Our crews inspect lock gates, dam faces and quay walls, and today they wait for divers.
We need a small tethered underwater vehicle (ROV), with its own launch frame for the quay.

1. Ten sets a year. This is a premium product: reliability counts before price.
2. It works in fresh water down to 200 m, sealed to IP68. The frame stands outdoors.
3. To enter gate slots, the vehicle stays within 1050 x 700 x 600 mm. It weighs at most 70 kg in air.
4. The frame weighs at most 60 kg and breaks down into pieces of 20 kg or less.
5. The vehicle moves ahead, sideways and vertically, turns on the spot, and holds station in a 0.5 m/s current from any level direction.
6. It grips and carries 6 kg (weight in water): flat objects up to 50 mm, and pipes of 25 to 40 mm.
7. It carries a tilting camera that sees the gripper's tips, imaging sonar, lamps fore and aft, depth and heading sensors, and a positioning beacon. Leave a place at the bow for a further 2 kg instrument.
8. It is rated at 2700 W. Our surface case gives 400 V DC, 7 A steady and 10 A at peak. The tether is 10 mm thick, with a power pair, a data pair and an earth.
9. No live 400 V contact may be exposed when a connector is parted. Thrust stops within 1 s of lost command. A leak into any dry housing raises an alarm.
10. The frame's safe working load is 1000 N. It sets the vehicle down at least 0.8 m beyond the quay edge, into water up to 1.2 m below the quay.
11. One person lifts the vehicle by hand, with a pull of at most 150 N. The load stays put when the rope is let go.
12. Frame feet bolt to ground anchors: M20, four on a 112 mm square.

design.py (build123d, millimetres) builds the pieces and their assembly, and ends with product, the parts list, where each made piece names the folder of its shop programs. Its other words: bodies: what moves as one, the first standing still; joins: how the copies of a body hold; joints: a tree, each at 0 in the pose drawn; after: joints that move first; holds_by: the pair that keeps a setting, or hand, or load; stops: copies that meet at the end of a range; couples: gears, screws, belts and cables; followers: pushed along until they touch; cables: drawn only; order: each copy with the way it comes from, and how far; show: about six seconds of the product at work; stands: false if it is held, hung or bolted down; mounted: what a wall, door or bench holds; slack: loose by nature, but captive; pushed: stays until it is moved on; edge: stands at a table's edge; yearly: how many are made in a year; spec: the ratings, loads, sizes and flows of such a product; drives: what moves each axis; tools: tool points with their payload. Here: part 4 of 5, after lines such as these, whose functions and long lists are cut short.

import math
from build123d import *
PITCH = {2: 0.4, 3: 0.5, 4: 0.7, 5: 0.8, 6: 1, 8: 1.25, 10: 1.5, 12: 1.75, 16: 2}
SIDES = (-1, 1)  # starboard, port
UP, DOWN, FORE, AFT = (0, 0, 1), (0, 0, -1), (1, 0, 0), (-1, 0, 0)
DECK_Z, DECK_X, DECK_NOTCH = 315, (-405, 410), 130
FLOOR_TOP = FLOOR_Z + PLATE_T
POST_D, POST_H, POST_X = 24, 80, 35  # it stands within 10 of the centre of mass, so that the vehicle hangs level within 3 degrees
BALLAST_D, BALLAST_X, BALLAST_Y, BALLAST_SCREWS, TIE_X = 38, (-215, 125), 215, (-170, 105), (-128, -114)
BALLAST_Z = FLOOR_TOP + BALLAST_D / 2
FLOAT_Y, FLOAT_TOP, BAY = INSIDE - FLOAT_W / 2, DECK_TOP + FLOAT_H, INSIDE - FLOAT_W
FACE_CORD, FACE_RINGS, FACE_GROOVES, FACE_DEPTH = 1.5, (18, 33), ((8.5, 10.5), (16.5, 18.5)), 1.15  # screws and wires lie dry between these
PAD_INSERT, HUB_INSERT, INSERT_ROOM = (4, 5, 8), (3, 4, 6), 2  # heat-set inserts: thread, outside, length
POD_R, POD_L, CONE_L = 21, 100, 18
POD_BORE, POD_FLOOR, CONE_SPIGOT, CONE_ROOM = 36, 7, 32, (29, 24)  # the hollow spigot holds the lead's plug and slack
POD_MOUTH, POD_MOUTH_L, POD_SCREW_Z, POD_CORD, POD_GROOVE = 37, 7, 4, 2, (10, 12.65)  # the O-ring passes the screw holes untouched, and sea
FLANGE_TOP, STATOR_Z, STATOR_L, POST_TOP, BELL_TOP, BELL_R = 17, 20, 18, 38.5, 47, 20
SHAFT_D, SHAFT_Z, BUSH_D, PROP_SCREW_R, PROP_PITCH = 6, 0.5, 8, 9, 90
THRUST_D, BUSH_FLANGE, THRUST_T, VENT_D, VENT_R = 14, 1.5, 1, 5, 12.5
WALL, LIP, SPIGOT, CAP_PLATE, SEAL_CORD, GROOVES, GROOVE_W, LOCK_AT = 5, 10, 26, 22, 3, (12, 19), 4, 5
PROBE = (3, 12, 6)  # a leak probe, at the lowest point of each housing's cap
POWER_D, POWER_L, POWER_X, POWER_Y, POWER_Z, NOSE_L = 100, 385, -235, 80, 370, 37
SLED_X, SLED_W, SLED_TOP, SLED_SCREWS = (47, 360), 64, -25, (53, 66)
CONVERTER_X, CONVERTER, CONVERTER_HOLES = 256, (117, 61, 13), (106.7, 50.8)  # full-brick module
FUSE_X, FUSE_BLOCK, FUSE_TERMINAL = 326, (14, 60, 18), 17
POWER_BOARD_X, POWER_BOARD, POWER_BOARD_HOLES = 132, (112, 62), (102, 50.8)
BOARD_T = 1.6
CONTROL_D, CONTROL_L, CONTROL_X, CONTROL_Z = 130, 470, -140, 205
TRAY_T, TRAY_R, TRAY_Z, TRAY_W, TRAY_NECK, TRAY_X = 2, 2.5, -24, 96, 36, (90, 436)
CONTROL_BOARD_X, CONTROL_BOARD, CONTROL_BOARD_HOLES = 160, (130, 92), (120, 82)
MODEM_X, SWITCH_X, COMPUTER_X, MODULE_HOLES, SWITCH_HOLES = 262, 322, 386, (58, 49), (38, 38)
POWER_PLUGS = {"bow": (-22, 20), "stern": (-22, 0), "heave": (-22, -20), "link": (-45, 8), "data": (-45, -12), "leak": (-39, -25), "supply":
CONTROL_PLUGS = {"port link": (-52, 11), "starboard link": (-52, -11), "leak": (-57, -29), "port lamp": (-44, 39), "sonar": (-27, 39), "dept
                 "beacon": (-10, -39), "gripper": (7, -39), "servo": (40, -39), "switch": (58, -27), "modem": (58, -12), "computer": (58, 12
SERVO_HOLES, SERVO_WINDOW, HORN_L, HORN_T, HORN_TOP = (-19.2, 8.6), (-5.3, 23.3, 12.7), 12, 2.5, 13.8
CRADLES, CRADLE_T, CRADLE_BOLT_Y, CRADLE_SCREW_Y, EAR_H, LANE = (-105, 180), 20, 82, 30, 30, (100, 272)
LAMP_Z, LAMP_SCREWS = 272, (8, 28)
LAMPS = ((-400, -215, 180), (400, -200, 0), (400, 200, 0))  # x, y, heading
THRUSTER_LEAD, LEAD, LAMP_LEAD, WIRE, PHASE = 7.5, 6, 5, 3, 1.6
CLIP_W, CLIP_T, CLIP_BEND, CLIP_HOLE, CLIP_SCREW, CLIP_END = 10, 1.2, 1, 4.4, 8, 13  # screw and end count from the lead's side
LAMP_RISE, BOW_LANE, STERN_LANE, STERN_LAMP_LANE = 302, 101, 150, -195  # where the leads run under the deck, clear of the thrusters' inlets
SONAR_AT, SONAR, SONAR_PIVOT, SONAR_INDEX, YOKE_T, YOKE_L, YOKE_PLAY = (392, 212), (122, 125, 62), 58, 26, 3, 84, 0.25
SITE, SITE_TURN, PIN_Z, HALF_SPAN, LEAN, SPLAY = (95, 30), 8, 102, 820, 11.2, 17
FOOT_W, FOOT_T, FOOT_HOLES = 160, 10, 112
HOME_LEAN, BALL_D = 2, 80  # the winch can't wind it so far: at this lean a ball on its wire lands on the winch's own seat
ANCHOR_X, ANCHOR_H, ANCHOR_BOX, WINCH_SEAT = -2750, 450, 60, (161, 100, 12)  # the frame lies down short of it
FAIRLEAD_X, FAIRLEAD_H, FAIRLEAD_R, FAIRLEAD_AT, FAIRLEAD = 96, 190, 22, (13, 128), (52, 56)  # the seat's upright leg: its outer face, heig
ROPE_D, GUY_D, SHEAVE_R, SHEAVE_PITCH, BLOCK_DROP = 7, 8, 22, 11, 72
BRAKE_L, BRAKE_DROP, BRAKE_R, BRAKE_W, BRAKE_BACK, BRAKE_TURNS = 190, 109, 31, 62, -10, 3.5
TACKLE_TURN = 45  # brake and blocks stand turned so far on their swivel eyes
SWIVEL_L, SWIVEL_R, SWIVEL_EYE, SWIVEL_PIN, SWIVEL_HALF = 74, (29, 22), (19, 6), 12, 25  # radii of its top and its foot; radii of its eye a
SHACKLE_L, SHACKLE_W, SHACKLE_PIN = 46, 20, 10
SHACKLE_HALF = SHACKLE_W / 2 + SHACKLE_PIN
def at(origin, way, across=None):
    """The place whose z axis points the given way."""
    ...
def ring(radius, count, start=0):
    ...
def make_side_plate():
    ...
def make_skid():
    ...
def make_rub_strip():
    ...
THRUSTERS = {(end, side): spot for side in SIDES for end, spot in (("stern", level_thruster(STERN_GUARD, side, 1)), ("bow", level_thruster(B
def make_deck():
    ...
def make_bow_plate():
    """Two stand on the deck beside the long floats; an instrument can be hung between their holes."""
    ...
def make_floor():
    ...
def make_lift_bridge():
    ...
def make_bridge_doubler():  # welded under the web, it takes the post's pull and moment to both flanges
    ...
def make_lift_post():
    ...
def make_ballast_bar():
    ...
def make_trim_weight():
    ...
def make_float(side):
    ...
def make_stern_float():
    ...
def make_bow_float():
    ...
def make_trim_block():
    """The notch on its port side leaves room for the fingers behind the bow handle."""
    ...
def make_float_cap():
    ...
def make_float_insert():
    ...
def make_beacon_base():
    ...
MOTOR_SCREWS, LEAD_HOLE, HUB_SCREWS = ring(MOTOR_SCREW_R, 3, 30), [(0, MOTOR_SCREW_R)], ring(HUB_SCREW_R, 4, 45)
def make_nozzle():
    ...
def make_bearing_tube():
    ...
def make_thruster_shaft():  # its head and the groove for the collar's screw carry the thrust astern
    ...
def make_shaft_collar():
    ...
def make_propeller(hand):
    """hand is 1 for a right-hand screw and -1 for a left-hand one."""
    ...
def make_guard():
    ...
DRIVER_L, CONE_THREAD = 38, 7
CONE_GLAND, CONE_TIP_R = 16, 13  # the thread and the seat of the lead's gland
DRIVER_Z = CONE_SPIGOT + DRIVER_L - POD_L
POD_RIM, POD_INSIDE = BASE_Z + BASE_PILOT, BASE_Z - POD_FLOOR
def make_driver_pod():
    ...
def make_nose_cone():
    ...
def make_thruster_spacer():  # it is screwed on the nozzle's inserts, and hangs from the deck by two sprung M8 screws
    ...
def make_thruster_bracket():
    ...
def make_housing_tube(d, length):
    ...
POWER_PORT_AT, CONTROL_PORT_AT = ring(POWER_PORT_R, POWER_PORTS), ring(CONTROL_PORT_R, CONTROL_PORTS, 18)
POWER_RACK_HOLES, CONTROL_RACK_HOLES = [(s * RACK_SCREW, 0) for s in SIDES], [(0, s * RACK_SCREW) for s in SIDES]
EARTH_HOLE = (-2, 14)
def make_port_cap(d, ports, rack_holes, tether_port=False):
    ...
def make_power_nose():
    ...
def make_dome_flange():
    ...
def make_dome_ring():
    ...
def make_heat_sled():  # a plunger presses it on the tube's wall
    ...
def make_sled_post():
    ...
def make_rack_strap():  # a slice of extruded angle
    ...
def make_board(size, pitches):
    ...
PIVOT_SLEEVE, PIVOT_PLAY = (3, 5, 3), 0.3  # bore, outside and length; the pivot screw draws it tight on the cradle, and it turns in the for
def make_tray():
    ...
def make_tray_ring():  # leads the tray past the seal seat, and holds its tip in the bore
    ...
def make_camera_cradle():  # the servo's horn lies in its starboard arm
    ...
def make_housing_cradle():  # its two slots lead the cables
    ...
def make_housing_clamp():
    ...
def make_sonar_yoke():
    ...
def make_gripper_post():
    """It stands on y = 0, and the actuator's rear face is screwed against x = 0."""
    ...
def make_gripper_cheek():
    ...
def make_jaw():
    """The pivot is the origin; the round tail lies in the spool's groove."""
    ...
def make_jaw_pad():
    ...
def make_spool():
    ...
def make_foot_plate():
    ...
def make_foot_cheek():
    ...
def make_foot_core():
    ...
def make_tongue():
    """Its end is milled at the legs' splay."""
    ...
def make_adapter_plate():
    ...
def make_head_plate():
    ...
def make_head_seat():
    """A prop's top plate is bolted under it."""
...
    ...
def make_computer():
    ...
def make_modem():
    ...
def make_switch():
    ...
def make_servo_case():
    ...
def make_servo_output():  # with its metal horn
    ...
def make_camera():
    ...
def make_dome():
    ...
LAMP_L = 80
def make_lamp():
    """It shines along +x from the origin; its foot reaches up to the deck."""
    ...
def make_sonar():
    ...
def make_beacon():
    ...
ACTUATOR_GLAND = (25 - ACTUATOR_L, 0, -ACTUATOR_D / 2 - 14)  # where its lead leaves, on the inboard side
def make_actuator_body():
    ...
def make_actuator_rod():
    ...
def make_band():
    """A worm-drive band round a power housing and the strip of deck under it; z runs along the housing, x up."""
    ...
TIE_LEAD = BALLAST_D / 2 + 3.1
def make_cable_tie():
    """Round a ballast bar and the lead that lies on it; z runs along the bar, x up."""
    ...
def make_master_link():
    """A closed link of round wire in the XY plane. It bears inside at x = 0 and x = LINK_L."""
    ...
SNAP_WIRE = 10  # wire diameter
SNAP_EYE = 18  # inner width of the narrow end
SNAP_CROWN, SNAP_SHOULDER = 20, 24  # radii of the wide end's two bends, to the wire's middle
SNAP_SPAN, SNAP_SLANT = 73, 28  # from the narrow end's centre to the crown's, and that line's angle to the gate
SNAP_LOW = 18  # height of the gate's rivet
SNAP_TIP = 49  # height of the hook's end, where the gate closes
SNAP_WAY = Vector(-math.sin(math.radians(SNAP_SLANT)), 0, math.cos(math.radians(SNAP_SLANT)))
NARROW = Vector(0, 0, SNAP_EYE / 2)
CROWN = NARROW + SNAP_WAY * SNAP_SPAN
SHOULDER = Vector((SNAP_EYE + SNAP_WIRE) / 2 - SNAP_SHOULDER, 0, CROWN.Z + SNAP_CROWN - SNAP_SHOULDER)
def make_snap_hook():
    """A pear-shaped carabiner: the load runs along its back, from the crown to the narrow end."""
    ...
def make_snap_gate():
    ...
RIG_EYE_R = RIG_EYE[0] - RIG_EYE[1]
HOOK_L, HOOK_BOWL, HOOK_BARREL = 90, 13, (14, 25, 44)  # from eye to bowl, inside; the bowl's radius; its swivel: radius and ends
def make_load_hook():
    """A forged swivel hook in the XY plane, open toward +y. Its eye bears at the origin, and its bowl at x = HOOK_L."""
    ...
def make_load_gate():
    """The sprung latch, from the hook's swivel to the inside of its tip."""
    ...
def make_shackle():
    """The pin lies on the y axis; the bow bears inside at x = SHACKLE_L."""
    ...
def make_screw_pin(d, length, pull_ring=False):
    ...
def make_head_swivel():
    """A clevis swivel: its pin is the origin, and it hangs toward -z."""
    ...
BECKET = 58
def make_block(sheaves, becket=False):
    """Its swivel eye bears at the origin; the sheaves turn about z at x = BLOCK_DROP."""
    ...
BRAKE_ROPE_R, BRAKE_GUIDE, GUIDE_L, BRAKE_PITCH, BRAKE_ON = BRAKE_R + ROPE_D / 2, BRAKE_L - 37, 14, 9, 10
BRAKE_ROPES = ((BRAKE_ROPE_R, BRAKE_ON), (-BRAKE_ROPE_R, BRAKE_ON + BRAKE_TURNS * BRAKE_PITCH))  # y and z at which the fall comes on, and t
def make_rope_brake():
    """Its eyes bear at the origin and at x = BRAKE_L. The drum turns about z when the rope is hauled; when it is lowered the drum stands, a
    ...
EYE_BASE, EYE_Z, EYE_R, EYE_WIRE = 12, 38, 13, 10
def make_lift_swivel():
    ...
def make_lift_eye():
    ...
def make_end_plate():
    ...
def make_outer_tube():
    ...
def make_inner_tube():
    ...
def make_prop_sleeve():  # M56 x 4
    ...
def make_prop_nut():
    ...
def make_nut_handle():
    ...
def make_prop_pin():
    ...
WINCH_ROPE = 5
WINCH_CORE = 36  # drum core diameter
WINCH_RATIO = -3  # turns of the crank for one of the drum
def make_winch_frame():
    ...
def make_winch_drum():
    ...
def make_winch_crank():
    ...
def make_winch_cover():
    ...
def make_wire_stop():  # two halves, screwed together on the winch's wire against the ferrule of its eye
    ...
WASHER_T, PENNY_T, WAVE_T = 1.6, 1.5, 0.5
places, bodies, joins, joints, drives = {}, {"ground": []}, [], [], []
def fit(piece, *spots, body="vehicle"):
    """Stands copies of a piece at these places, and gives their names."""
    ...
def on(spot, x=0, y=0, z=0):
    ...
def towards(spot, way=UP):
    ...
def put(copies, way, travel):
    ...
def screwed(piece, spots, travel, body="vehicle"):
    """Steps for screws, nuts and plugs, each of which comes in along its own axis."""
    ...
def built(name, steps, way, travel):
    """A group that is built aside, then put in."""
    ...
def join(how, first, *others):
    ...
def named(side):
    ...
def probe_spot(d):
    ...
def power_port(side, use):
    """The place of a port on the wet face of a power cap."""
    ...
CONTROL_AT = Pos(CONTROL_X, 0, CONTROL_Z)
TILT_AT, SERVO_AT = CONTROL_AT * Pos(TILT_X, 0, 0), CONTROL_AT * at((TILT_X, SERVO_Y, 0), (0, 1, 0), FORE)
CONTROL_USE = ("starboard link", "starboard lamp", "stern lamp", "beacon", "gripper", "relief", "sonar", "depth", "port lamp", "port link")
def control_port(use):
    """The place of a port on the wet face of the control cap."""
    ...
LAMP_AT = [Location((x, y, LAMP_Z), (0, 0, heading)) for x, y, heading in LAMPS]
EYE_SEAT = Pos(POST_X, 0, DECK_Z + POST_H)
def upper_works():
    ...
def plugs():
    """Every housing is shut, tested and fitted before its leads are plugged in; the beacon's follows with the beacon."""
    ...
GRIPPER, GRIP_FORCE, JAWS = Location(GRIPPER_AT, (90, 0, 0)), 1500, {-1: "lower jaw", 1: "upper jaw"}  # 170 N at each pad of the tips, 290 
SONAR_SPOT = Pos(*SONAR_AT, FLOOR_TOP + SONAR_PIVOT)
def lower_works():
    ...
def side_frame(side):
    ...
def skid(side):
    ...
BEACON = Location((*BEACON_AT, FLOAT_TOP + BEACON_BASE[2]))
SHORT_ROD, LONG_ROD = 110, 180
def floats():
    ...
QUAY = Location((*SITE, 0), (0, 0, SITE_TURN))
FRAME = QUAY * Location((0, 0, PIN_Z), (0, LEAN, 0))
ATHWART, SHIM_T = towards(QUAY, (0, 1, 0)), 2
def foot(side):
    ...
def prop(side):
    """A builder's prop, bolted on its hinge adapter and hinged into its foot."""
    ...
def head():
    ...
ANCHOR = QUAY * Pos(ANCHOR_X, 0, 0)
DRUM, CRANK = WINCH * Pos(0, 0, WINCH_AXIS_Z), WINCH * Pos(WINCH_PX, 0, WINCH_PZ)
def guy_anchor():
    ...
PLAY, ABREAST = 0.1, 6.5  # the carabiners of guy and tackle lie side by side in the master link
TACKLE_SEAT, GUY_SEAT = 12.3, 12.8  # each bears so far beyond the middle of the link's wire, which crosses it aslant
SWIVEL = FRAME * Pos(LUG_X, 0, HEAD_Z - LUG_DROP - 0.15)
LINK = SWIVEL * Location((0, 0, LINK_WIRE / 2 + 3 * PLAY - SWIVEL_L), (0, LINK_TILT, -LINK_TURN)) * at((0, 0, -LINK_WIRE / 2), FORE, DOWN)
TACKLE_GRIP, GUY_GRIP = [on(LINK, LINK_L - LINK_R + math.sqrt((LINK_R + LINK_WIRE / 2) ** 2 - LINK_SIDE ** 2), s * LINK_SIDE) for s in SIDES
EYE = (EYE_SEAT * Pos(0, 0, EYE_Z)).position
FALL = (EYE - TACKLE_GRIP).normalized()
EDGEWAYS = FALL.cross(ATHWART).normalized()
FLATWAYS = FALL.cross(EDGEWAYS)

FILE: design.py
CROWN_R = SNAP_CROWN - SNAP_WIRE / 2
MOUTH, SNAP_INSIDE = Vector(0, 0, (SNAP_LOW + SNAP_WIRE / 2 + SNAP_TIP) / 2), CROWN_R + SNAP_SPAN + SNAP_EYE / 2


def hung(start, way, back):
    """The place of a carabiner whose crown bears at start; it runs the given way, with its back to that side."""
    return at(start, way.cross(back), way) * at(CROWN + SNAP_WAY * CROWN_R, (0, 1, 0), -SNAP_WAY).inverse()


def led(ring, hook, gate, points, aside):
    """The step that leads a ring past a hook's open gate, through these points of the hook."""
    return {"put": ring, "path": [tuple(towards(hook, Vector(b) - Vector(a))) for a, b in zip(points, points[1:])], "aside": {gate: tuple(towards(hook, aside))}}


def clipped(ring, hook, gate, way, away=(90, 0, 0)):
    """A ring leaves a carabiner by a turn about the centre of its bend, then along the wire, out of the mouth and away."""
    centre, angle, points = way
    return {**led(ring, hook, gate, [*points, points[-1] + Vector(away)], (0, -70 if away[1] > 0 else 70, 0)),
            "turn": {"at": tuple(on(hook, *centre)), "axis": tuple(towards(hook, (0, 1, 0))), "angle": angle}}


HALF_WAY = Vector(1, 0, 1).normalized()
EYE_IN_NARROW, LINK_IN_CROWN = (NARROW, SNAP_SLANT - 90, [NARROW, MOUTH]), (CROWN, SNAP_SLANT + 90, [CROWN, MOUTH - Vector(SNAP_WIRE, 0, 0)])
PAST_NOSE = (UP, HALF_WAY, FORE, (1, 0, -0.25), (1.15, 0, -0.52), (1.4, 0, -0.65))
EYE_IN_CROWN = (CROWN, SNAP_SLANT + 46, [CROWN + HALF_WAY * (CROWN_R + RIG_EYE_R), *[SHOULDER + Vector(way) * SNAP_SHOULDER for way in PAST_NOSE]])

TOP = TACKLE_GRIP - FALL * TACKLE_SEAT
TACKLE_HOOK = hung(TOP, FALL, EDGEWAYS)
SWING = on(TACKLE_HOOK, *CROWN)
BRAKE = at(TOP + FALL * (SNAP_INSIDE - PLAY), -EDGEWAYS, FALL) * Rot(TACKLE_TURN, 0, 0)
BRAKE_HOOK = hung(on(BRAKE, BRAKE_L - PLAY), FALL, towards(BRAKE))
UPPER_BLOCK = at(on(BRAKE, BRAKE_L + SNAP_INSIDE - 2 * PLAY), -EDGEWAYS, FALL)
KNOT = on(UPPER_BLOCK, BLOCK_DROP + BECKET + 4)
SHACKLE = at(EYE - FALL * (EYE_R - SHACKLE_PIN / 2 - PLAY), EDGEWAYS, -FALL)
LOAD_HOOK = at(on(SHACKLE, SHACKLE_L + HOOK_L - PLAY), FLATWAYS, FALL)
BLOCK_HOOK = hung(on(LOAD_HOOK, PLAY), -FALL, towards(BRAKE))
LOWER_BLOCK = at(on(LOAD_HOOK, 2 * PLAY - SNAP_INSIDE), FLATWAYS, -FALL)
GUY_WAY = (DRUM.position - GUY_GRIP).normalized()
GUY_SQUARE = ATHWART.cross(GUY_WAY).normalized()
GUY_HOOK = hung(GUY_GRIP - GUY_WAY * GUY_SEAT, GUY_WAY, -GUY_SQUARE)
LAUNCH, WIRE_R, WIRE_TURNS, WIRE_EYE = 24, (WINCH_CORE + WINCH_ROPE) / 2, 8, 30
GUY_EYE, WIRE_AT = GUY_GRIP + GUY_WAY * (SNAP_INSIDE + SNAP_WIRE - GUY_SEAT), DRUM.position + ATHWART * (WIRE_TURNS / 2 * WINCH_ROPE)


def guy_length(lean, point):
    return (on(FRAME * Rot(0, lean, 0) * FRAME.inverse(), *GUY_EYE) - point).length


LAUNCH_TURN = round(math.degrees((guy_length(LAUNCH, WIRE_AT) - guy_length(0, WIRE_AT)) / WIRE_R))
WIRE_OFF = WIRE_AT + GUY_SQUARE * WIRE_R
WIRE_WAY = (GUY_EYE - WIRE_OFF).normalized()
BALL_HOME = on(ANCHOR, FAIRLEAD_X + math.sqrt(BALL_D ** 2 - FAIRLEAD[0] ** 2) / 2, FAIRLEAD_AT[0], FOOT_T + ANCHOR_H + FAIRLEAD_AT[1])  # seated in the window
WIRE_STOP = at(GUY_EYE - WIRE_WAY * guy_length(HOME_LEAN - LEAN, BALL_HOME), WIRE_WAY)
LIFT = 650  # the vehicle goes out between the legs so far above the quay


def off_plumb(way):
    return math.degrees(math.atan2(way.dot(towards(QUAY, AFT)), -way.Z))


def launch_pose(lean, slant=0):
    turn, level_again = lean / LAUNCH * LAUNCH_TURN, off_plumb(FALL) - slant
    pose = {"guy": turn, "guy crank": WINCH_RATIO * turn, "swing": -lean - level_again, "shackle": level_again}
    return {joint: round(value, 2) for joint, value in pose.items()}


WOUND_IN = HOME_LEAN + 1 - LEAN
PICK_UP = EYE - on(FRAME * Rot(0, WOUND_IN, 0) * FRAME.inverse(), *SWING)  # the falls, once the frame is wound in over the standing vehicle
HANGING = {"lean": LAUNCH, **{joint: launch_pose(LAUNCH)[joint] for joint in ("swing", "shackle")}}
LINK_IN_GUY = (CROWN, LINK_IN_CROWN[1] - GUY_WAY.get_angle(FALL), [*LINK_IN_CROWN[2], MOUTH + Vector(3 * SNAP_WIRE, 0, 0)])
HOOK_THROAT = [(HOOK_L - SHACKLE_PIN / 2, 0), (HOOK_L - HOOK_BOWL, 0), (56, 12), (52, 22), (52, 60)]  # the way of the shackle's bow


def snap_hook(spot, body, kind="Snap"):
    return fit(f"{kind} hook", spot, body=body) + fit(f"{kind} gate", spot, body=body)


def rigging():
    swivel, link = fit("Head swivel", SWIVEL, body="frame"), fit("Master link", LINK, body="frame")
    guy, top, middle = snap_hook(GUY_HOOK, "frame"), snap_hook(TACKLE_HOOK, "upper tackle"), snap_hook(BRAKE_HOOK, "upper tackle")
    load, low = snap_hook(LOAD_HOOK, "lower tackle", "Load"), snap_hook(BLOCK_HOOK, "lower tackle")
    upper, lower = fit("Upper block", UPPER_BLOCK, body="upper tackle"), fit("Lower block", LOWER_BLOCK, body="lower tackle")
    brake, shackle = fit("Rope brake", BRAKE, body="upper tackle"), fit("Shackle", SHACKLE, body="lower tackle")
    for string in (["Head lug-1", "Swivel pin-1"], [*link, guy[0]], [top[0], *brake, middle[0], *upper], [*shackle, load[0], low[0], *lower]):
        for first, second in zip(string, string[1:]):
            join("linked", first, second)
    into_hook = led(shackle, LOAD_HOOK, load[1], HOOK_THROAT, (0, 0, 60))
    braked = [put(middle, UP, 20), clipped(brake, BRAKE_HOOK, middle[1], EYE_IN_CROWN), clipped(upper, BRAKE_HOOK, middle[1], EYE_IN_NARROW)]
    tackle = [put(top, UP, 20), {"group": "brake", "steps": braked}, clipped(["@brake"], TACKLE_HOOK, top[1], EYE_IN_NARROW), clipped(swivel + link, TACKLE_HOOK, top[1], LINK_IN_CROWN)]
    above = [put(guy, UP, 20), {"group": "head tackle", "steps": tackle}, clipped(["@head tackle"], GUY_HOOK, guy[1], LINK_IN_GUY, (0, 90, 0))]
    below = [put(low, UP, 20), {"group": "load link", "steps": [put(load, UP, 20), into_hook]}, clipped(["@load link"], BLOCK_HOOK, low[1], EYE_IN_CROWN),
             clipped(lower, BLOCK_HOOK, low[1], EYE_IN_NARROW)]
    return [*built("upper rigging", above, towards(SWIVEL, (1, 0, 0)), 150), *screwed("Swivel pin", [SWIVEL * at((0, SWIVEL_HALF, 0), (0, 1, 0), FORE)], 52, "frame"),
            put(fit("Wire stop", WIRE_STOP, body="ground"), UP, BALL_D),
            *built("lower rigging", below, -FALL, 120), *screwed("Shackle pin", [SHACKLE * at((0, SHACKLE_HALF, 0), (0, 1, 0), FORE)], 45, "lower tackle")]


lift_eye = fit("Lift swivel", EYE_SEAT) + fit("Lift eye", EYE_SEAT * Rot(0, 0, SITE_TURN), body="lift eye")
vehicle = [*upper_works(), put(lift_eye, UP, 20), *side_frame(-1), *built("lower works", lower_works(), DOWN, 150), *skid(-1), *side_frame(1), *skid(1), *plugs(), *floats()]
order = [*foot(-1), *foot(1), *guy_anchor(), *prop(-1), *prop(1), *head(), *built("vehicle", vehicle, AFT, 900), *rigging()]


# ---------------------------------------------------------------- cables and ropes

def lead(d, *corners, finish="black rubber"):
    """A cable on the vehicle: straight from corner to corner, bent at a little over three diameters."""
    points = [Vector(c) for c in corners]
    ways = [(b - a).normalized() for a, b in zip(points, points[1:])]
    through = [(points[0], ways[0])]
    for point, a, b in zip(points[1:], ways, ways[1:]):
        back = 3.3 * d * math.tan(math.radians(a.get_angle(b)) / 2)
        through += [(point - a * back, a), (point + b * back, b)]
    return cable(d, finish, [("vehicle", p, w) for p, w in through + [(points[-1], ways[-1])]])


def cable(d, finish, through):
    return {"d": d, "finish": finish, "through": [[body, [round(v, 2) for v in point], [round(v, 4) for v in way]] for body, point, way in through]}


def flowing(body, points):
    """A slack cable's points, each heading from the one before to the one after."""
    points = [Vector(p) for p in points]
    return [(body, p, (points[min(k + 1, len(points) - 1)] - points[max(k - 1, 0)]).normalized()) for k, p in enumerate(points)]


def plugged(port, x):
    """A wet lead's first two corners: its plug's end, and the point behind it at this x."""
    end = on(port, z=PLUG_L)
    return [end, Vector(x, end.Y, end.Z)]


def inside(port, depth):
    """A dry lead's first two corners: its socket's end, and the point this far inside the cap's wet face."""
    return [on(port, z=-GLAND_THREAD), on(port, z=-depth)]


def clip_z(d):
    return DECK_Z - CLIP_T - d / 2


SHEATH_END, GREY_LEAD = GLAND_THREAD - POD_L - CONE_L, "#5d5f5c rubber"


def wet_leads(side):
    def s(*points):
        return [(x, side * y, z) for x, y, z in points]

    def drop(use, x, z):
        end, corner = plugged(power_port(side, use), x)
        return [end, corner, (x, corner.Y, z)]

    def pod(end, beyond):
        return [on(THRUSTERS[end, side], z=-POD_L - CONE_L - GLAND_L - beyond), on(THRUSTERS[end, side], z=SHEATH_END)]

    def into(use, x):
        return plugged(control_port(use), x)[::-1]

    y, z = LANE
    lamp, low, high, bow = LAMP_AT[1 + (side > 0)], BALLAST_Z + TIE_LEAD, clip_z(THRUSTER_LEAD), pod("bow", 26)
    gland = on(GRIPPER, *ACTUATOR_GLAND)
    tool = [on(SONAR_SPOT, -SONAR[0] / 2 - 24), (250, SONAR_AT[1], FLOOR_TOP + SONAR_PIVOT)] if side > 0 else [gland, gland + Vector(0, 24, 0), gland + Vector(-80, 24, -8)]
    return [lead(THRUSTER_LEAD, *drop("stern", -303, 291), *s((-250, 100, 297), (-215, STERN_LANE, 297), (-180, STERN_LANE, high), (-110, STERN_LANE, high), (-95, 165, 245), (-58, 232, 226)), *pod("stern", 32), finish=GREY_LEAD),
            lead(THRUSTER_LEAD, *drop("bow", -303, 285), *s((-190, y + 4, 285), (-140, y + 3, z + 4), (230, y + 3, z + 4), (290, BOW_LANE, high)), (bow[0].X, bow[0].Y, high), *bow, finish=GREY_LEAD),
            lead(THRUSTER_LEAD, *drop("heave", -313, 276), *s((-250, y + 14, 276), (-140, y + 14, z), (-70, y + 14, z), (-20, 135, 184)), *pod("heave", 34), finish=GREY_LEAD),
            lead(LEAD, *drop("link", -298, 280), *into(f"{named(side)} link", -215)),
            lead(LAMP_LEAD, on(lamp, -LAMP_L), *s((LAMP_RISE, 200, LAMP_Z), (LAMP_RISE, 200, clip_z(LAMP_LEAD)), (LAMP_RISE, 125, clip_z(LAMP_LEAD)), (275, 112, clip_z(LAMP_LEAD)), (245, y - 12, 300), (215, y - 8, z - 4),
                                                  (-150, y - 8, z - 4), (-225, 85, 262)), *into(f"{named(side)} lamp", -225)),
            lead(LEAD, *tool, *s((135, BALLAST_Y, low), (-200, BALLAST_Y, low), (-235, 110, 120)), *into("sonar" if side > 0 else "gripper", -215))]


SLACK_TURNS, SLACK_Z, SLACK_PITCH = 2, POD_INSIDE - 5, 2.4
CORES = ((2.2, 10.5, -5, "red plastic"), (2.2, 8, -0.5, "black plastic"), (1.6, 6, 5, "blue plastic"))  # plus, minus and the bus pair: diameter, radius of its turn, place in the plug


def pod_wires(spot):
    """The phases come through their potting, and the lead's cores through the gland. Both lie coiled in the pod, long enough to be plugged into the controller outside its mouth."""
    def wire(d, colour, points):
        return cable(d, colour, [("vehicle", on(spot, *point), towards(spot, way)) for point, way in points])

    def coil(radius, start, count, z, pitch):
        return [((u, v, z + pitch * n / 4), (-v / radius, u / radius, 0)) for n, (u, v) in enumerate((ring(radius, 4, start) * SLACK_TURNS)[:count])]

    wires, well = [], Vector(*LEAD_HOLE[0])
    for k, ((top, low), colour) in enumerate(zip(PHASE_WAYS, ("red plastic", "yellow plastic", "black plastic"))):
        slant = (low - top).normalized()
        way = [(well + top - slant * (STATOR_Z - FLANGE_TOP), slant), (well + low, slant), (well + (low.X, low.Y, POD_INSIDE), DOWN)]
        wires.append(wire(PHASE, colour, [*way, *coil(SLACK_RADII[k], 180, 4 * SLACK_TURNS - 1 - k, SLACK_Z, -SLACK_PITCH), ((*PHASE_SOCKETS[k], DRIVER_Z + PHASE_SOCKET[1]), DOWN)]))
    floor, plug = CONE_SPIGOT - CONE_ROOM[1] - POD_L, DRIVER_Z - DRIVER_L - DRIVER_PLUG[2]
    for (d, radius, x, colour), start in zip(CORES, ring(2, 3, 120)):
        wires.append(wire(d, colour, [((*start, SHEATH_END), UP), ((*start, floor - 4), UP), *coil(radius, 180, 4, floor + 3, 6), ((x, 0, plug), UP)]))
    return wires


def dry_leads(side):
    origin, top = Pos(POWER_X, side * POWER_Y, POWER_Z), SLED_TOP + HEX_L + BOARD_T

    def plug(use, high, hand=1):
        x, y = POWER_PLUGS[use]
        return [on(origin, POWER_BOARD_X + x, hand * y, z) for z in (high, top)]

    leads = [lead(LEAD, *inside(power_port(side, use), depth), on(origin, x, side * y, high), *plug(use, high, side), finish="grey plastic")  # 1.5 mm2 PTFE cores and a pair, in a sleeve
             for use, depth, x, y, high in (("bow", 38, 72, 22, 8), ("stern", 32, 66, 12, 15), ("heave", 44, 78, -20, 21))]
    leads.append(lead(WIRE + 1, *inside(power_port(side, "link"), 30), on(origin, 58, -12 * side, 2), *plug("link", 2), finish="grey plastic"))
    if side > 0:
        leads.append(lead(2, *[point + Vector(DOWN) * 1.9 for point in inside(power_port(1, "tether"), 30)], on(origin, 44, -12, 12), *plug("data", 12), finish="blue plastic"))
    probe = on(origin * probe_spot(POWER_D), 0, -PROBE[1] / 4, PROBE[2] / 2)
    leads.append(lead(1.5, probe, probe + (0, 0, 6), on(origin, probe_spot(POWER_D).position.X, -22, -16), on(origin, 62, -25, -2), *plug("leak", -2), finish="white plastic"))
    studs, reach = SLED_TOP + CONVERTER[2] + 5, CONVERTER[0] / 2 - 6
    for pole, colour in ((1, "red plastic"), (-1, "black plastic")):  # 6 mm2
        leads.append(lead(5, on(origin, CONVERTER_X - reach, 10 * pole, studs), on(origin, CONVERTER_X - reach, 10 * pole, 12), *plug("supply", 12, pole), finish=colour))
    fused, lug = SLED_TOP + FUSE_BLOCK[2], (CAP_PLATE + TERMINAL_TUBE / 2, -EARTH_HOLE[1], EARTH_HOLE[0] + TERMINAL_L - TERMINAL_B / 2)
    leads.append(lead(2, *[on(origin, *p) for p in ((FUSE_X, FUSE_TERMINAL, fused), (FUSE_X, FUSE_TERMINAL, 8), (CONVERTER_X + reach, 10, 8), (CONVERTER_X + reach, 10, studs))], finish="red plastic"))
    for use, high in (("supply", 29), ("tether", 33))[:1 + (side > 0)]:  # the 400 V cores and their earth
        for (dy, dz), colour, way in (((1.4, 0), "red plastic", ((70, 4, high), (FUSE_X, -FUSE_TERMINAL, high + 3), (FUSE_X, -FUSE_TERMINAL, fused))),
                                      ((-1.4, 0), "black plastic", ((70, -10, high), (CONVERTER_X + reach, -10, high - 8), (CONVERTER_X + reach, -10, studs))),
                                      ((0, 1.9), "green-yellow plastic", ((44, lug[1], 28), (lug[0], lug[1], 28), lug))):
            leads.append(lead(2, *[point + Vector(0, dy, dz) for point in inside(power_port(side, use), 44)], *[on(origin, *p) for p in way], finish=colour))
    return leads + [wire for end in ("stern", "bow", "heave") for wire in pod_wires(THRUSTERS[end, side])]


def control_leads():
    top = TRAY_Z + TRAY_T + HEX_L + BOARD_T

    def socket(x, y, high, tall=0):
        return [on(CONTROL_AT, x, y, high), on(CONTROL_AT, x, y, top + tall)]

    def plug(use, high):
        return socket(CONTROL_BOARD_X + CONTROL_PLUGS[use][0], CONTROL_PLUGS[use][1], high)

    def switch(k, high):
        x, y = ring(18, 4)[k]
        return socket(SWITCH_X + x, y, high, 6)

    leads = []
    for k, use in enumerate(u for u in CONTROL_USE if u != "relief"):
        y, high = CONTROL_PLUGS[use][1], 12 + 3.5 * min(k, 8 - k)
        leads.append(lead(WIRE, *inside(control_port(use), 38), on(CONTROL_AT, 72, y * 1.1, high), *plug(use, high), finish="grey plastic"))
    for k, colour in enumerate(("red plastic", "black plastic", "white plastic"), -1):  # 5 V, return, pulses
        way = [on(SERVO_AT, SERVO_WINDOW[0] - 11.4, 0, -12), on(SERVO_AT, -50, 0, -12), on(CONTROL_AT, COMPUTER_X, -40, 10), *plug("servo", 10)]
        leads.append(lead(1.2, *[point + Vector(0, 1.3 * k, 0) for point in way], finish=colour))
    probe = on(CONTROL_AT * probe_spot(CONTROL_D), 0, -PROBE[1] / 4, PROBE[2] / 2)
    leads.append(lead(1.5, probe, probe + (0, 0, 5), on(CONTROL_AT, 52, -28, -40), on(CONTROL_AT, 60, -29, 2), *plug("leak", 2), finish="white plastic"))
    sonar = [point + Vector(0, 2.7, 0) for point in inside(control_port("sonar"), 44)]
    return leads + [lead(2, *socket(MODEM_X - 26, 0, 16, 12)[::-1], *plug("modem", 16), finish="blue plastic"),
                    lead(WIRE, *socket(COMPUTER_X - 20, 20, 16)[::-1], on(CONTROL_AT, SWITCH_X, 30, 16), *plug("computer", 16), finish="red plastic"),
                    lead(2, *switch(3, 12)[::-1], *plug("switch", 12), finish="red plastic"),
                    lead(2, *socket(MODEM_X + 26, 0, 18, 12)[::-1], *switch(2, 18), finish="blue plastic"),
                    lead(2, *socket(COMPUTER_X + 44, -18, 18, 15)[::-1], *switch(0, 18), finish="blue plastic"),
                    lead(2.4, *sonar, on(CONTROL_AT, 56, 28, -22), on(CONTROL_AT, 80, 28, 30), *switch(1, 30), finish="blue plastic"),
                    cable(1, "white plastic", [("vehicle", on(CONTROL_AT, COMPUTER_X + 26, 0, top), UP), ("vehicle", on(CONTROL_AT, COMPUTER_X + 48, 0, 22), FORE),
                                               ("camera", on(TILT_AT, -16, 0, 4), (0.9, 0, -0.44)), ("camera", on(TILT_AT, -7, 0, 2), FORE)])]


TETHER_D, STROP_D = 10, 5
TETHER_LOOP = [(-440, 20, 402), (-530, -110, 410), (-549, -202, 425), (-518, -262, 445), (-435, -272, 465), (-321, -226, 478), (-200, -150, 478), (-70, -102, 464)]
TETHER_GRIP = [(5, -98, 454), (62, -135, 446), (88, -214, 445), (98, -290, 447), (126, -336, 385), (152, -364, 307), (163, -378, 258)]
TETHER_ASHORE = [(60, -468, 12), (-75, -532, 5), (-230, -552, 5), (-360, -523, 5), (-477, -455, 5), (-580, -354, 5), (-677, -226, 5), (-749, -85, 5), (-850, 200, 5), (-810, 460, 5),
                 (-609, 576, 5), (-413, 625, 5), (-220, 655, 5), (-20, 680, 5), (170, 760, 5), (195, 1000, 5), (165, 1300, 5), (120, 1580, 5), (-15, 1851, 5), (-229, 2374, 5)]


def tether():
    """It is plugged into the port housing; a braided grip takes its pull to a strop round the lift post. Its far end goes on to the reel."""
    start = [*[("vehicle", point, AFT) for point in plugged(power_port(1, "tether"), -295)], ("vehicle", (-365, 62, 401), (-0.92, -0.39, 0))]
    run = flowing("vehicle", [start[-1][1], *TETHER_LOOP, *TETHER_GRIP, (170, -395, 180), *TETHER_ASHORE])[1:]
    grip = run[len(TETHER_LOOP):len(TETHER_LOOP) + len(TETHER_GRIP)]
    r = (POST_D + STROP_D) / 2 + 0.6
    choker = [("vehicle", (POST_X + x, y, DECK_Z + POST_H - 8 - 1.5 * n), (-y / r, x / r, 0)) for n, (x, y) in enumerate(ring(r, 4) * 2)]
    ashore = [("ground", p, w) for _, p, w in run[-len(TETHER_ASHORE):]]
    return [cable(TETHER_D, "#e3c419 rubber", start + run[:-len(TETHER_ASHORE)] + ashore), cable(TETHER_D + 4, "#23241f fabric", grip),
            cable(STROP_D, "stainless steel", [("vehicle", TETHER_GRIP[0], (0.3, 0.95, 0)), ("vehicle", (POST_X, -40, 436), (0.2, 0.7, -0.68)), *choker])]


def wrap(body, block, radius, drop, z, side, turns=0.5, pitch=0):
    """Turns round a sheave or drum at x = drop, beginning on the given side."""
    return [(body, on(block, drop - radius * math.sin(a), side * radius * math.cos(a), z + pitch * a / math.tau), towards(block, (-math.cos(a), -side * math.sin(a), 0)))
            for a in (n * math.pi / 4 for n in range(round(8 * turns) + 1))]


HAUL_ASHORE = [(262, 350, 420), (215, 365, 90), (60, 372, 4), (-340, 382, 4), (-426, 384, 4), (-505, 356, 4), (-593, 348, 4), (-670, 415, 4), (-745, 345, 4), (-715, 225, 4), (-625, 186, 4), (-604, 132, 4),
               (-652, 97, 4), (-730, 85, 4), (-740, 140, 6), (-685, 138, 11), (-634, 108, 11), (-599, 34, 4), (-626, -14, 4), (-690, 15, 4), (-800, 35, 14), (-930, -30, 4)]
COIL_AT, COIL_R, COIL_TURNS = (-1120, 110), 160, 9  # the rope for 1.5 m of lowering


def tackle_rope():
    """Six falls, reeved square from the upper block's becket. The last goes up round the rope brake, and the hauling part runs behind the vehicle to a coil on the quay."""
    def lower(k, side):
        return wrap("lower tackle", LOWER_BLOCK, SHEAVE_R, BLOCK_DROP, k * SHEAVE_PITCH, side)

    def upper(k, side):
        return wrap("upper tackle", UPPER_BLOCK, SHEAVE_R, BLOCK_DROP, k * SHEAVE_PITCH, side)

    come, go = [on(BRAKE, BRAKE_GUIDE + 8, *rope) for rope in BRAKE_ROPES]
    falls = [("upper tackle", KNOT, FALL), *lower(0, 1), *upper(-0.5, 1), *lower(-1, -1), *upper(0.5, -1), *lower(1, 1), ("upper tackle", come, -FALL),
             *wrap("upper tackle", BRAKE, BRAKE_ROPE_R, BRAKE_DROP, BRAKE_ON, 1, BRAKE_TURNS, BRAKE_PITCH)]
    coil = [(COIL_AT[0] + x, COIL_AT[1] - y, ROPE_D * (0.6 + n / 4)) for n, (x, y) in enumerate(ring(COIL_R, 4, 90) * COIL_TURNS)]
    haul = flowing("ground", [go, *HAUL_ASHORE, *coil])
    down = (haul[1][1] - go).normalized()
    return [cable(ROPE_D, "#7a3426 fabric", falls + [("upper tackle", go, down), ("ground", haul[1][1], down)] + haul[2:]),
            cable(2 * ROPE_D, "#7a3426 fabric", [("upper tackle", KNOT + FALL * along, FALL) for along in (8, 30)])]  # its knot


def guy_rope():
    """It is knotted to the eye of the winch's wire, at the length that lands the ball at HOME_LEAN."""
    way, eye = -WIRE_WAY, on(WIRE_STOP, z=BALL_D / 2 + WIRE_EYE)
    rope = [("frame", GUY_EYE, way), ("ground", eye, way)]
    turns = [("guy drum", WIRE_AT + GUY_SQUARE * c + GUY_WAY * s - ATHWART * (n / 8 * WINCH_ROPE), (GUY_WAY * c - GUY_SQUARE * s) / WIRE_R)
             for n, (c, s) in enumerate(ring(WIRE_R, 8) * WIRE_TURNS)]
    return [cable(WINCH_ROPE, "stainless steel", [*rope, ("ground", WIRE_STOP.position, way), ("ground", WIRE_OFF - way * 60, way), turns[0]]), cable(WINCH_ROPE, "stainless steel", turns),
            cable(GUY_D, "#3f7f86 fabric", rope),
            *[cable(2.4 * GUY_D, "#3f7f86 fabric", [(body, end + way * d, way) for d in span]) for (body, end, _), span in zip(rope, ((130, 170), (-40, 0)))],
            cable(2.4 * WINCH_ROPE, "aluminium", [("ground", eye, way), ("ground", on(WIRE_STOP, z=BALL_D / 2), way)])]  # the eye's ferrule

def other_leads():
    link, high = [point for s in SIDES for point in plugged(power_port(s, "supply"), -308)], clip_z(LAMP_LEAD)
    y = LAMPS[0][1]
    return [lead(LEAD, *link[:2], (link[1].X, link[1].Y, 292), (link[3].X, link[3].Y, 292), link[3], link[2]),
            lead(LAMP_LEAD, on(LAMP_AT[0], -LAMP_L), (-LAMP_RISE, y, LAMP_Z), (-LAMP_RISE, y, high), (STERN_LAMP_LANE, y, high), (STERN_LAMP_LANE, -162, high), (STERN_LAMP_LANE + 4, -150, 280),
                 (-200, -110, 245), (-228, -78, 222), *plugged(control_port("stern lamp"), -228)[::-1]),
            lead(LEAD - 1, on(BEACON, 0, 40, 16), on(BEACON, 0, 64, 16), (-250, -126, FLOAT_TOP + 22), (-250, -126, 258), (-250, -60, 235), *plugged(control_port("beacon"), -245)[::-1])]


def copies(piece, shape):
    return [place * shape for place in places[piece]]


if __name__ == "__main__":
    assembly = Compound(children=[
        *copies("Side plate", make_side_plate()),  # Side plate
        *copies("Skid", make_skid()),  # Skid
        *copies("Rub strip", make_rub_strip()),  # Rub strip
        *copies("Deck", make_deck()),  # Deck
        *copies("Bow plate", make_bow_plate()),  # Bow plate
        *copies("Floor", make_floor()),  # Floor
        *copies("Lift bridge", make_lift_bridge()),  # Lift bridge
        *copies("Bridge doubler", make_bridge_doubler()),  # Bridge doubler
        *copies("Lift post", make_lift_post()),  # Lift post
        *copies("Ballast bar", make_ballast_bar()),  # Ballast bar
        *copies("Trim weight", make_trim_weight()),  # Trim weight
        *copies("Starboard float", make_float(-1)),  # Starboard float
        *copies("Port float", make_float(1)),  # Port float
        *copies("Stern float", make_stern_float()),  # Stern float
        *copies("Bow float", make_bow_float()),  # Bow float
        *copies("Trim block", make_trim_block()),  # Trim block
        *copies("Float cap", make_float_cap()),  # Float cap
        *copies("Float insert", make_float_insert()),  # Float insert
        *copies("Beacon base", make_beacon_base()),  # Beacon base
        *copies("Nozzle", make_nozzle()),  # Nozzle
        *copies("Bearing tube", make_bearing_tube()),  # Bearing tube
        *copies("Thruster shaft", make_thruster_shaft()),  # Thruster shaft
        *copies("Shaft collar", make_shaft_collar()),  # Shaft collar
        *copies("Right propeller", make_propeller(1)),  # Right propeller
        *copies("Left propeller", make_propeller(-1)),  # Left propeller
        *copies("Guard", make_guard()),  # Guard
        *copies("Driver pod", make_driver_pod()),  # Driver pod
        *copies("Nose cone", make_nose_cone()),  # Nose cone
        *copies("Thruster spacer", make_thruster_spacer()),  # Thruster spacer
        *copies("Thruster bracket", make_thruster_bracket()),  # Thruster bracket
        *copies("Power tube", make_housing_tube(POWER_D, POWER_L)),  # Power tube
        *copies("Power cap", make_port_cap(POWER_D, POWER_PORT_AT, [*POWER_RACK_HOLES, EARTH_HOLE], True)),  # Power cap
        *copies("Power nose", make_power_nose()),  # Power nose
        *copies("Heat sled", make_heat_sled()),  # Heat sled
        *copies("Sled post", make_sled_post()),  # Sled post
        *copies("Rack strap", make_rack_strap()),  # Rack strap
        *copies("Power board", make_board(POWER_BOARD, POWER_BOARD_HOLES)),  # Power board
        *copies("Control tube", make_housing_tube(CONTROL_D, CONTROL_L)),  # Control tube
        *copies("Control cap", make_port_cap(CONTROL_D, CONTROL_PORT_AT, CONTROL_RACK_HOLES)),  # Control cap
        *copies("Dome flange", make_dome_flange()),  # Dome flange
        *copies("Dome ring", make_dome_ring()),  # Dome ring
        *copies("Tray", make_tray()),  # Tray
        *copies("Tray ring", make_tray_ring()),  # Tray ring
        *copies("Control board", make_board(CONTROL_BOARD, CONTROL_BOARD_HOLES)),  # Control board
        *copies("Camera cradle", make_camera_cradle()),  # Camera cradle
        *copies("Housing cradle", make_housing_cradle()),  # Housing cradle
        *copies("Housing clamp", make_housing_clamp()),  # Housing clamp
        *copies("Sonar yoke", make_sonar_yoke()),  # Sonar yoke
        *copies("Gripper post", make_gripper_post()),  # Gripper post
        *copies("Gripper cheek", make_gripper_cheek()),  # Gripper cheek
        *copies("Jaw", make_jaw()),  # Jaw
        *copies("Jaw pad", make_jaw_pad()),  # Jaw pad
        *copies("Spool", make_spool()),  # Spool
        *copies("Foot plate", make_foot_plate()),  # Foot plate
        *copies("Foot cheek", make_foot_cheek()),  # Foot cheek
        *copies("Foot core", make_foot_core()),  # Foot core
        *copies("Tongue", make_tongue()),  # Tongue
        *copies("Adapter plate", make_adapter_plate()),  # Adapter plate
        *copies("End plate", make_end_plate()),  # End plate
        *copies("Outer tube", make_outer_tube()),  # Outer tube
        *copies("Inner tube", make_inner_tube()),  # Inner tube
        *copies("Prop sleeve", make_prop_sleeve()),  # Prop sleeve
        *copies("Prop nut", make_prop_nut()),  # Prop nut
        *copies("Nut handle", make_nut_handle()),  # Nut handle
        *copies("Prop pin", make_prop_pin()),  # Prop pin
        *copies("Head plate", make_head_plate()),  # Head plate
        *copies("Head seat", make_head_seat()),  # Head seat
        *copies("Head web", make_head_web()),  # Head web
        *copies("Head lug", make_head_lug()),  # Head lug
        *copies("Anchor post", make_anchor_post()),  # Anchor post
        *copies("Winch seat", make_winch_seat()),  # Winch seat
        *copies("Frame screw", make_button_screw(6, 35)),  # Frame screw
        *copies("Short screw", make_button_screw(6, 16)),  # Short screw
        *copies("Float screw", make_button_screw(8, 30)),  # Float screw
        *copies("Housing screw", make_button_screw(4, 10)),  # Housing screw
        *copies("Lamp screw", make_button_screw(4, 25)),  # Lamp screw
        *copies("Beacon screw", make_button_screw(4, 12)),  # Beacon screw
        *copies("Dome screw", make_cap_screw(4, 20)),  # Dome screw
        *copies("Rack screw", make_cap_screw(4, 20)),  # Rack screw
        *copies("Spool screw", make_cap_screw(4, 25)),  # Spool screw
        *copies("Clamp bolt", make_cap_screw(6, 50)),  # Clamp bolt
        *copies("Actuator screw", make_cap_screw(6, 40)),  # Actuator screw
        *copies("Jaw bolt", make_shoulder_screw()),  # Jaw bolt
        *copies("Jaw nut", make_lock_nut(5)),  # Jaw nut
        *copies("Bracket nut", make_lock_nut(6)),  # Bracket nut
        *copies("Motor screw", make_cap_screw(3, 16)),  # Motor screw
        *copies("Hub screw", make_pan_screw(3, 10)),  # Hub screw
        *copies("Hub insert", make_heat_insert(*HUB_INSERT)),  # Hub insert
        *copies("Pad insert", make_heat_insert(*PAD_INSERT)),  # Pad insert
        *copies("Propeller screw", make_pan_screw(3, 8)),  # Propeller screw
        *copies("Pod screw", make_pan_screw(3, 8)),  # Pod screw
        *copies("Board screw", make_pan_screw(3, 6)),  # Board screw
        *copies("Converter screw", make_pan_screw(3, 20)),  # Converter screw
        *copies("Camera screw", make_pan_screw(2, 6)),  # Camera screw
        *copies("Guard screw", make_pan_screw(2.9, 9.5)),  # Guard screw
        *copies("Bracket screw", make_pan_screw(4, 12)),  # Bracket screw
        *copies("Pad screw", make_cap_screw(4, 20)),  # Pad screw
        *copies("Spacer screw", make_button_screw(8, 30)),  # Spacer screw
        *copies("Spacer spring", make_disc_spring()),  # Spacer spring
        *copies("Spacer washer", make_washer(8.4, 30, PENNY_T)),  # Spacer washer
        *copies("Collar screw", make_set_screw(3, 4)),  # Collar screw
        *copies("Short rod", make_threaded_rod(8, SHORT_ROD)),  # Short rod
        *copies("Long rod", make_threaded_rod(8, LONG_ROD)),  # Long rod
        *copies("Flange bolt", make_hex_bolt(10, 30)),  # Flange bolt
        *copies("Flange nut", make_lock_nut(10)),  # Flange nut
        *copies("Winch bolt", make_hex_bolt(8, 12)),  # Winch bolt
        *copies("Hinge bolt", make_hex_bolt(16, 70)),  # Hinge bolt
        *copies("Hinge nut", make_lock_nut(16)),  # Hinge nut
        *copies("Head bolt", make_hex_bolt(10, 16)),  # Head bolt
        *copies("Power O-ring", make_o_ring(88)),  # Power O-ring
        *copies("Control O-ring", make_o_ring(118)),  # Control O-ring
        *copies("Dome O-ring", make_o_ring(110)),  # Dome O-ring
        *copies("Pod O-ring", make_o_ring(32, POD_CORD)),  # Pod O-ring
        *copies("Inner face ring", make_o_ring(FACE_RINGS[0], FACE_CORD)),  # Inner face ring
        *copies("Outer face ring", make_o_ring(FACE_RINGS[1], FACE_CORD)),  # Outer face ring
        *copies("Float washer", make_washer(8.4, 30, PENNY_T)),  # Float washer
        *copies("Frame washer", make_washer(6.4, 12, WASHER_T)),  # Frame washer
        *copies("Beacon washer", make_washer(8.4, 16, WASHER_T)),  # Beacon washer
        *copies("Hinge washer", make_washer(17, 30, SHIM_T)),  # Hinge washer
        *copies("Pivot sleeve", make_washer(*PIVOT_SLEEVE)),  # Pivot sleeve
        *copies("Standoff", make_hex_standoff()),  # Standoff
        *copies("Thruster bush", make_flanged_bush()),  # Thruster bush
        *copies("Thrust washer", make_washer(SHAFT_D + 0.1, THRUST_D, THRUST_T)),  # Thrust washer
        *copies("Lead potting", make_lead_potting()),  # Lead potting
        *copies("Board nut", make_lock_nut(3)),  # Board nut
        *copies("Earth screw", make_pan_screw(4, 8)),  # Earth screw
        *copies("Earth washer", make_washer(4.3, 9, WAVE_T)),  # Earth washer
        *copies("Earth lug", make_earth_lug()),  # Earth lug
        *copies("Fuse block", make_fuse_block()),  # Fuse block
        *copies("Heat pad", make_heat_pad()),  # Heat pad
        *copies("Spring plunger", make_spring_plunger()),  # Spring plunger
        *copies("Penetrator", make_penetrator(CONE_GLAND, THRUSTER_LEAD)),  # Penetrator
        *copies("Lead socket", make_bulkhead_socket(10)),  # Lead socket
        *copies("Lead plug", make_lead_plug(10)),  # Lead plug
        *copies("Link socket", make_bulkhead_socket(10)),  # Link socket
        *copies("Link plug", make_lead_plug(10)),  # Link plug
        *copies("Supply socket", make_bulkhead_socket(10, 3)),  # Supply socket
        *copies("Supply plug", make_lead_plug(10, 3)),  # Supply plug
        *copies("Supply coupler", make_lead_plug(10, 3, live=True)),  # Supply coupler
        *copies("Supply inlet", make_bulkhead_socket(10, 3, live=False)),  # Supply inlet
        *copies("Tether socket", make_bulkhead_socket(16, 5, live=False)),  # Tether socket
        *copies("Tether plug", make_lead_plug(16, 5, live=True)),  # Tether plug
        *copies("Leak probe", make_leak_probe()),  # Leak probe
        *copies("Earth spring", make_earth_spring()),  # Earth spring
        *copies("Blank plug", make_penetrator(16, 0)),  # Blank plug
        *copies("Relief valve", make_penetrator(10, 0)),  # Relief valve
        *copies("Depth sensor", make_penetrator(10, 0)),  # Depth sensor
        *copies("Thruster stator", make_stator()),  # Thruster stator
        *copies("Thruster rotor", make_rotor()),  # Thruster rotor
        *copies("Speed controller", make_driver()),  # Speed controller
        *copies("Converter", make_converter()),  # Converter
        *copies("Bleed resistor", make_bleed_resistor()),  # Bleed resistor
        *copies("Computer", make_computer()),  # Computer
        *copies("Modem", make_modem()),  # Modem
        *copies("Ethernet switch", make_switch()),  # Ethernet switch
        *copies("Servo case", make_servo_case()),  # Servo case
        *copies("Servo output", make_servo_output()),  # Servo output
        *copies("Camera", make_camera()),  # Camera
        *copies("Dome", make_dome()),  # Dome
        *copies("Lamp", make_lamp()),  # Lamp
        *copies("Sonar", make_sonar()),  # Sonar
        *copies("Beacon", make_beacon()),  # Beacon
        *copies("Gripper actuator", make_actuator_body()),  # Gripper actuator
        *copies("Gripper rod", make_actuator_rod()),  # Gripper rod
        *copies("Band", make_band()),  # Band
        *copies("Cable tie", make_cable_tie()),  # Cable tie
        *copies("Small clip", make_p_clip(LAMP_LEAD)),  # Small clip
        *copies("Large clip", make_p_clip(THRUSTER_LEAD)),  # Large clip
        *copies("Lift swivel", make_lift_swivel()),  # Lift swivel
        *copies("Lift eye", make_lift_eye()),  # Lift eye
        *copies("Head swivel", make_head_swivel()),  # Head swivel
        *copies("Swivel pin", make_screw_pin(SWIVEL_PIN, 2 * SWIVEL_HALF, True)),  # Swivel pin
        *copies("Master link", make_master_link()),  # Master link
        *copies("Snap hook", make_snap_hook()),  # Snap hook
        *copies("Snap gate", make_snap_gate()),  # Snap gate
        *copies("Rope brake", make_rope_brake()),  # Rope brake
        *copies("Upper block", make_block(2, becket=True)),  # Upper block
        *copies("Lower block", make_block(3)),  # Lower block
        *copies("Load hook", make_load_hook()),  # Load hook
        *copies("Load gate", make_load_gate()),  # Load gate
        *copies("Shackle", make_shackle()),  # Shackle
        *copies("Shackle pin", make_screw_pin(SHACKLE_PIN, 2 * SHACKLE_HALF)),  # Shackle pin
        *copies("Winch frame", make_winch_frame()),  # Winch frame
        *copies("Winch cover", make_winch_cover()),  # Winch cover
        *copies("Winch drum", make_winch_drum()),  # Winch drum
        *copies("Winch crank", make_winch_crank()),  # Winch crank
        *copies("Wire stop", make_wire_stop()),  # Wire stop
    ])


def made(folder, material, finish, **more):
    return {"folder": folder, "material": material, "finish": finish, **more}


def bought(name, material, finish, grams, **more):
    return {"bought": name, "material": material, "finish": finish, "grams": grams, **more}


def a4(name):
    return {"bought": name, "material": STAINLESS, "finish": BRIGHT}


def thread(d, start, end, male=False, pitch=None):
    return {"male": male, "d": d, "pitch": pitch or PITCH[d], "from": tuple(start), "to": tuple(end)}


def threads_at(spots, d, depth):
    return [thread(d, spot.position, on(spot, z=-depth)) for spot in spots]


def bulkhead_thread(d):
    return thread(d, (0, 0, 0), (0, 0, -GLAND_THREAD), True)


def socket_threads(d):
    return [bulkhead_thread(d), thread(d + 4, (0, 0, SOCKET_L), (0, 0, SOCKET_HEX + 1), True, 1)]


def sleeve_threads(d):
    return [thread(d + 4, (0, 0, SOCKET_HEX + 1), (0, 0, SOCKET_L), False, 1)]


STAINLESS, ALUMINIUM, SHEET, STEEL, ALLOY, RUBBER = "stainless steel 316", "aluminium 6061-T6", "aluminium 5052-H32", "mild steel S235", "alloy steel 42CrMo4", "rubber NBR"
ACETAL = "acetal (POM)"
FOAM = "foam"  # rigid closed-cell foam of 300 kg/m3 for 300 m, under a black skin
BLUE, BLACK, RED, SKIN, YELLOW = "#0f55a8 plastic", "#1b1b1d plastic", "#a81f24 plastic", "#252528 paint", "#e6dc1e paint"
BRIGHT, ZINC, ANODISED, HARD_COAT, BLUE_COAT, RED_COAT = "stainless steel", "zinc steel", "#18181a anodised aluminium", "#8a7e6c anodised aluminium", "#1a4690 paint", "#9c1c28 paint"
MOTOR, SERVO = "flooded frameless outrunner motor 33 x 18, 48 V 420 W, 0.9 N m", "hobby servo micro 13 g, metal gears and horn, 0.18 N m"
ACTUATOR, LIFT_EYE = "subsea linear actuator 48 V 40 W, 1500 N, 2000 N at stall, stroke 10, self-locking, 300 m", "ball-bearing swivel eye bolt M10, 300 kg"
HAND_WINCH, CLEVIS = "hand winch 250 kg, load brake, 8 m of 5 mm rope", "clevis swivel with master link, 500 kg"
SNAP, RED_HOOK = "pear-shaped screw-gate carabiner EN 362, 116 x 76 x 10, zinc steel, 22 kN", "forged swivel load hook with sprung latch, 120 long, 500 kg"
PENNY = "large or penny washer M8, 30 x 1.5, stainless"
PROP = "telescopic steel prop EN 1065, 2.1 to 3 m, 10 kN, galvanised, with captive pin and drop-out guard"
LEAD_PAIR, SUPPLY_PAIR, TETHER_PAIR = "M10, two 15 A poles and four signal poles, 60 V, 300 m", "M10, three poles, 600 V 15 A, 300 m", "M16, five poles, 600 V 15 A, 300 m"
LINK_PAIR = "M10, eight 5 A poles, 60 V, 300 m"
PROPELLERS = {(end, side): f"{named(side)} {end} propeller" for end, side in THRUSTERS}

product = {
    "name": "Inspection ROV with launch frame",
    "yearly": 10,
    "pieces": {
        "Side plate": made("side_plate", "HDPE", BLUE),
        "Skid": made("skid", "HDPE", BLACK),
        "Rub strip": made("rub_strip", "HDPE", BLACK),
        "Deck": made("deck", "HDPE", BLACK),
        "Bow plate": made("bow_plate", "HDPE", BLACK),
        "Floor": made("floor", "HDPE", BLACK),
        "Lift bridge": made("lift_bridge", STAINLESS, BRIGHT),
        "Bridge doubler": made("bridge_doubler", STAINLESS, BRIGHT),
        "Lift post": made("lift_post", STAINLESS, BRIGHT),
        "Ballast bar": made("ballast_bar", STAINLESS, "black paint"),
        "Trim weight": made("trim_weight", STAINLESS, BRIGHT),
        "Starboard float": made("starboard_float", FOAM, SKIN),
        "Port float": made("port_float", FOAM, SKIN),
        "Stern float": made("stern_float", FOAM, SKIN),
        "Bow float": made("bow_float", FOAM, SKIN),
        "Trim block": made("trim_block", FOAM, SKIN),
        "Float cap": made("float_cap", STAINLESS, BRIGHT),
        "Float insert": made("float_insert", STAINLESS, BRIGHT),
        "Beacon base": made("beacon_base", "HDPE", BLACK),
        "Nozzle": made("nozzle", ACETAL, BLACK),
        "Bearing tube": made("bearing_tube", ALUMINIUM, HARD_COAT),
        "Thruster shaft": made("thruster_shaft", STAINLESS, BRIGHT),
        "Shaft collar": made("shaft_collar", STAINLESS, BRIGHT),
        "Right propeller": made("right_propeller", ALUMINIUM, "#a81f24 anodised aluminium"),
        "Left propeller": made("left_propeller", ALUMINIUM, "#a81f24 anodised aluminium"),
        "Guard": made("guard", STAINLESS, BRIGHT),
        "Driver pod": made("driver_pod", ALUMINIUM, HARD_COAT),
        "Nose cone": made("nose_cone", ALUMINIUM, ANODISED),
        "Thruster spacer": made("thruster_spacer", ALUMINIUM, ANODISED),
        "Thruster bracket": made("thruster_bracket", STAINLESS, BRIGHT),
        "Power tube": made("power_tube", ALUMINIUM, YELLOW),
        "Power cap": made("power_cap", ALUMINIUM, ANODISED),
        "Power nose": made("power_nose", ALUMINIUM, YELLOW),
        "Heat sled": made("heat_sled", ALUMINIUM, "aluminium"),
        "Sled post": made("sled_post", ALUMINIUM, "aluminium"),
        "Rack strap": made("rack_strap", ALUMINIUM, "aluminium"),
        "Power board": made("power_board", "FR4", "green plastic"),
        "Control tube": made("control_tube", ALUMINIUM, ANODISED),
        "Control cap": made("control_cap", ALUMINIUM, ANODISED),
        "Dome flange": made("dome_flange", ALUMINIUM, ANODISED),
        "Dome ring": made("dome_ring", ALUMINIUM, ANODISED),
        "Tray": made("tray", SHEET, "aluminium"),
        "Tray ring": made("tray_ring", "HDPE", BLACK),
        "Control board": made("control_board", "FR4", "green plastic"),
        "Camera cradle": made("camera_cradle", "resin", BLACK),
        "Housing cradle": made("housing_cradle", "HDPE", BLACK),
        "Housing clamp": made("housing_clamp", "HDPE", BLACK),
        "Sonar yoke": made("sonar_yoke", STAINLESS, BRIGHT),
        "Gripper post": made("gripper_post", ALUMINIUM, ANODISED),
        "Gripper cheek": made("gripper_cheek", SHEET, ANODISED),
        "Jaw": made("jaw", ALUMINIUM, "#3d86d6 anodised aluminium"),
        "Jaw pad": made("jaw_pad", RUBBER, "black rubber"),
        "Spool": made("spool", STAINLESS, BRIGHT),
        "Foot plate": made("foot_plate", STEEL, BLUE_COAT),
        "Foot cheek": made("foot_cheek", STEEL, BLUE_COAT),
        "Foot core": made("foot_core", STEEL, BLUE_COAT),
        "Tongue": made("tongue", STEEL, ZINC),
        "Adapter plate": made("adapter_plate", STEEL, ZINC),
        "Head plate": made("head_plate", STEEL, BLUE_COAT),
        "Head seat": made("head_seat", STEEL, BLUE_COAT),
        "Head web": made("head_web", STEEL, BLUE_COAT),
        "Head lug": made("head_lug", STEEL, BLUE_COAT),
        "Anchor post": made("anchor_post", STEEL, BLUE_COAT),
        "Winch seat": made("winch_seat", STEEL, BLUE_COAT),
        "Frame screw": a4("ISO7380 M6x35"),
        "Short screw": a4("ISO7380 M6x16"),
        "Float screw": a4("ISO7380 M8x30"),
        "Housing screw": a4("ISO7380 M4x10"),
        "Lamp screw": a4("ISO7380 M4x25"),
        "Beacon screw": a4("ISO7380 M4x12"),
        "Rack screw": a4("ISO4762 M4x20"),
        "Dome screw": a4("ISO4762 M4x20"),
        "Spool screw": a4("ISO4762 M4x25"),
        "Clamp bolt": a4("ISO4762 M6x50"),
        "Actuator screw": a4("ISO4762 M6x40"),
        "Jaw bolt": bought("shoulder screw 6 x 20, M5, ISO 7379, A4", STAINLESS, BRIGHT, 8,
                           threads=[thread(AXLE_THREAD[0], (0, 0, -AXLE_GRIP - AXLE_NECK[1]), (0, 0, -AXLE_GRIP - AXLE_THREAD[1]), male=True)]),
        "Jaw nut": a4("ISO7040 M5"),
        "Bracket nut": a4("ISO7040 M6"),
        "Motor screw": a4("ISO4762 M3x16"),
        "Hub screw": a4("ISO7045 M3x10"),
        "Hub insert": a4("INSERT M3x6"),
        "Pad insert": a4("INSERT M4x8"),
        "Propeller screw": a4("ISO7045 M3x8"),
        "Pod screw": a4("ISO7045 M3x8"),
        "Board nut": a4("ISO10511 M3"),
        "Earth screw": a4("ISO7045 M4x8"),
        "Earth washer": a4("DIN137 M4"),
        "Earth lug": bought("bare ring terminal 2.5 mm2, M4", "copper, tinned", "tin", 1.2),
        "Board screw": a4("ISO7045 M3x6"),
        "Converter screw": a4("ISO7045 M3x20"),
        "Camera screw": a4("ISO7045 M2x6"),
        "Guard screw": a4("TAPPING 2.9x9.5"),
        "Bracket screw": a4("ISO7045 M4x12"),
        "Pad screw": a4("ISO4762 M4x20"),
        "Spacer screw": a4("ISO7380 M8x30"),
        "Spacer spring": bought("disc spring DIN 2093 A, 16 x 8.2 x 0.9, 1010 N, stainless", "stainless spring steel 301", BRIGHT, 1.05),
        "Spacer washer": bought(PENNY, STAINLESS, BRIGHT, 8),
        "Collar screw": a4("ISO4026 M3x4"),
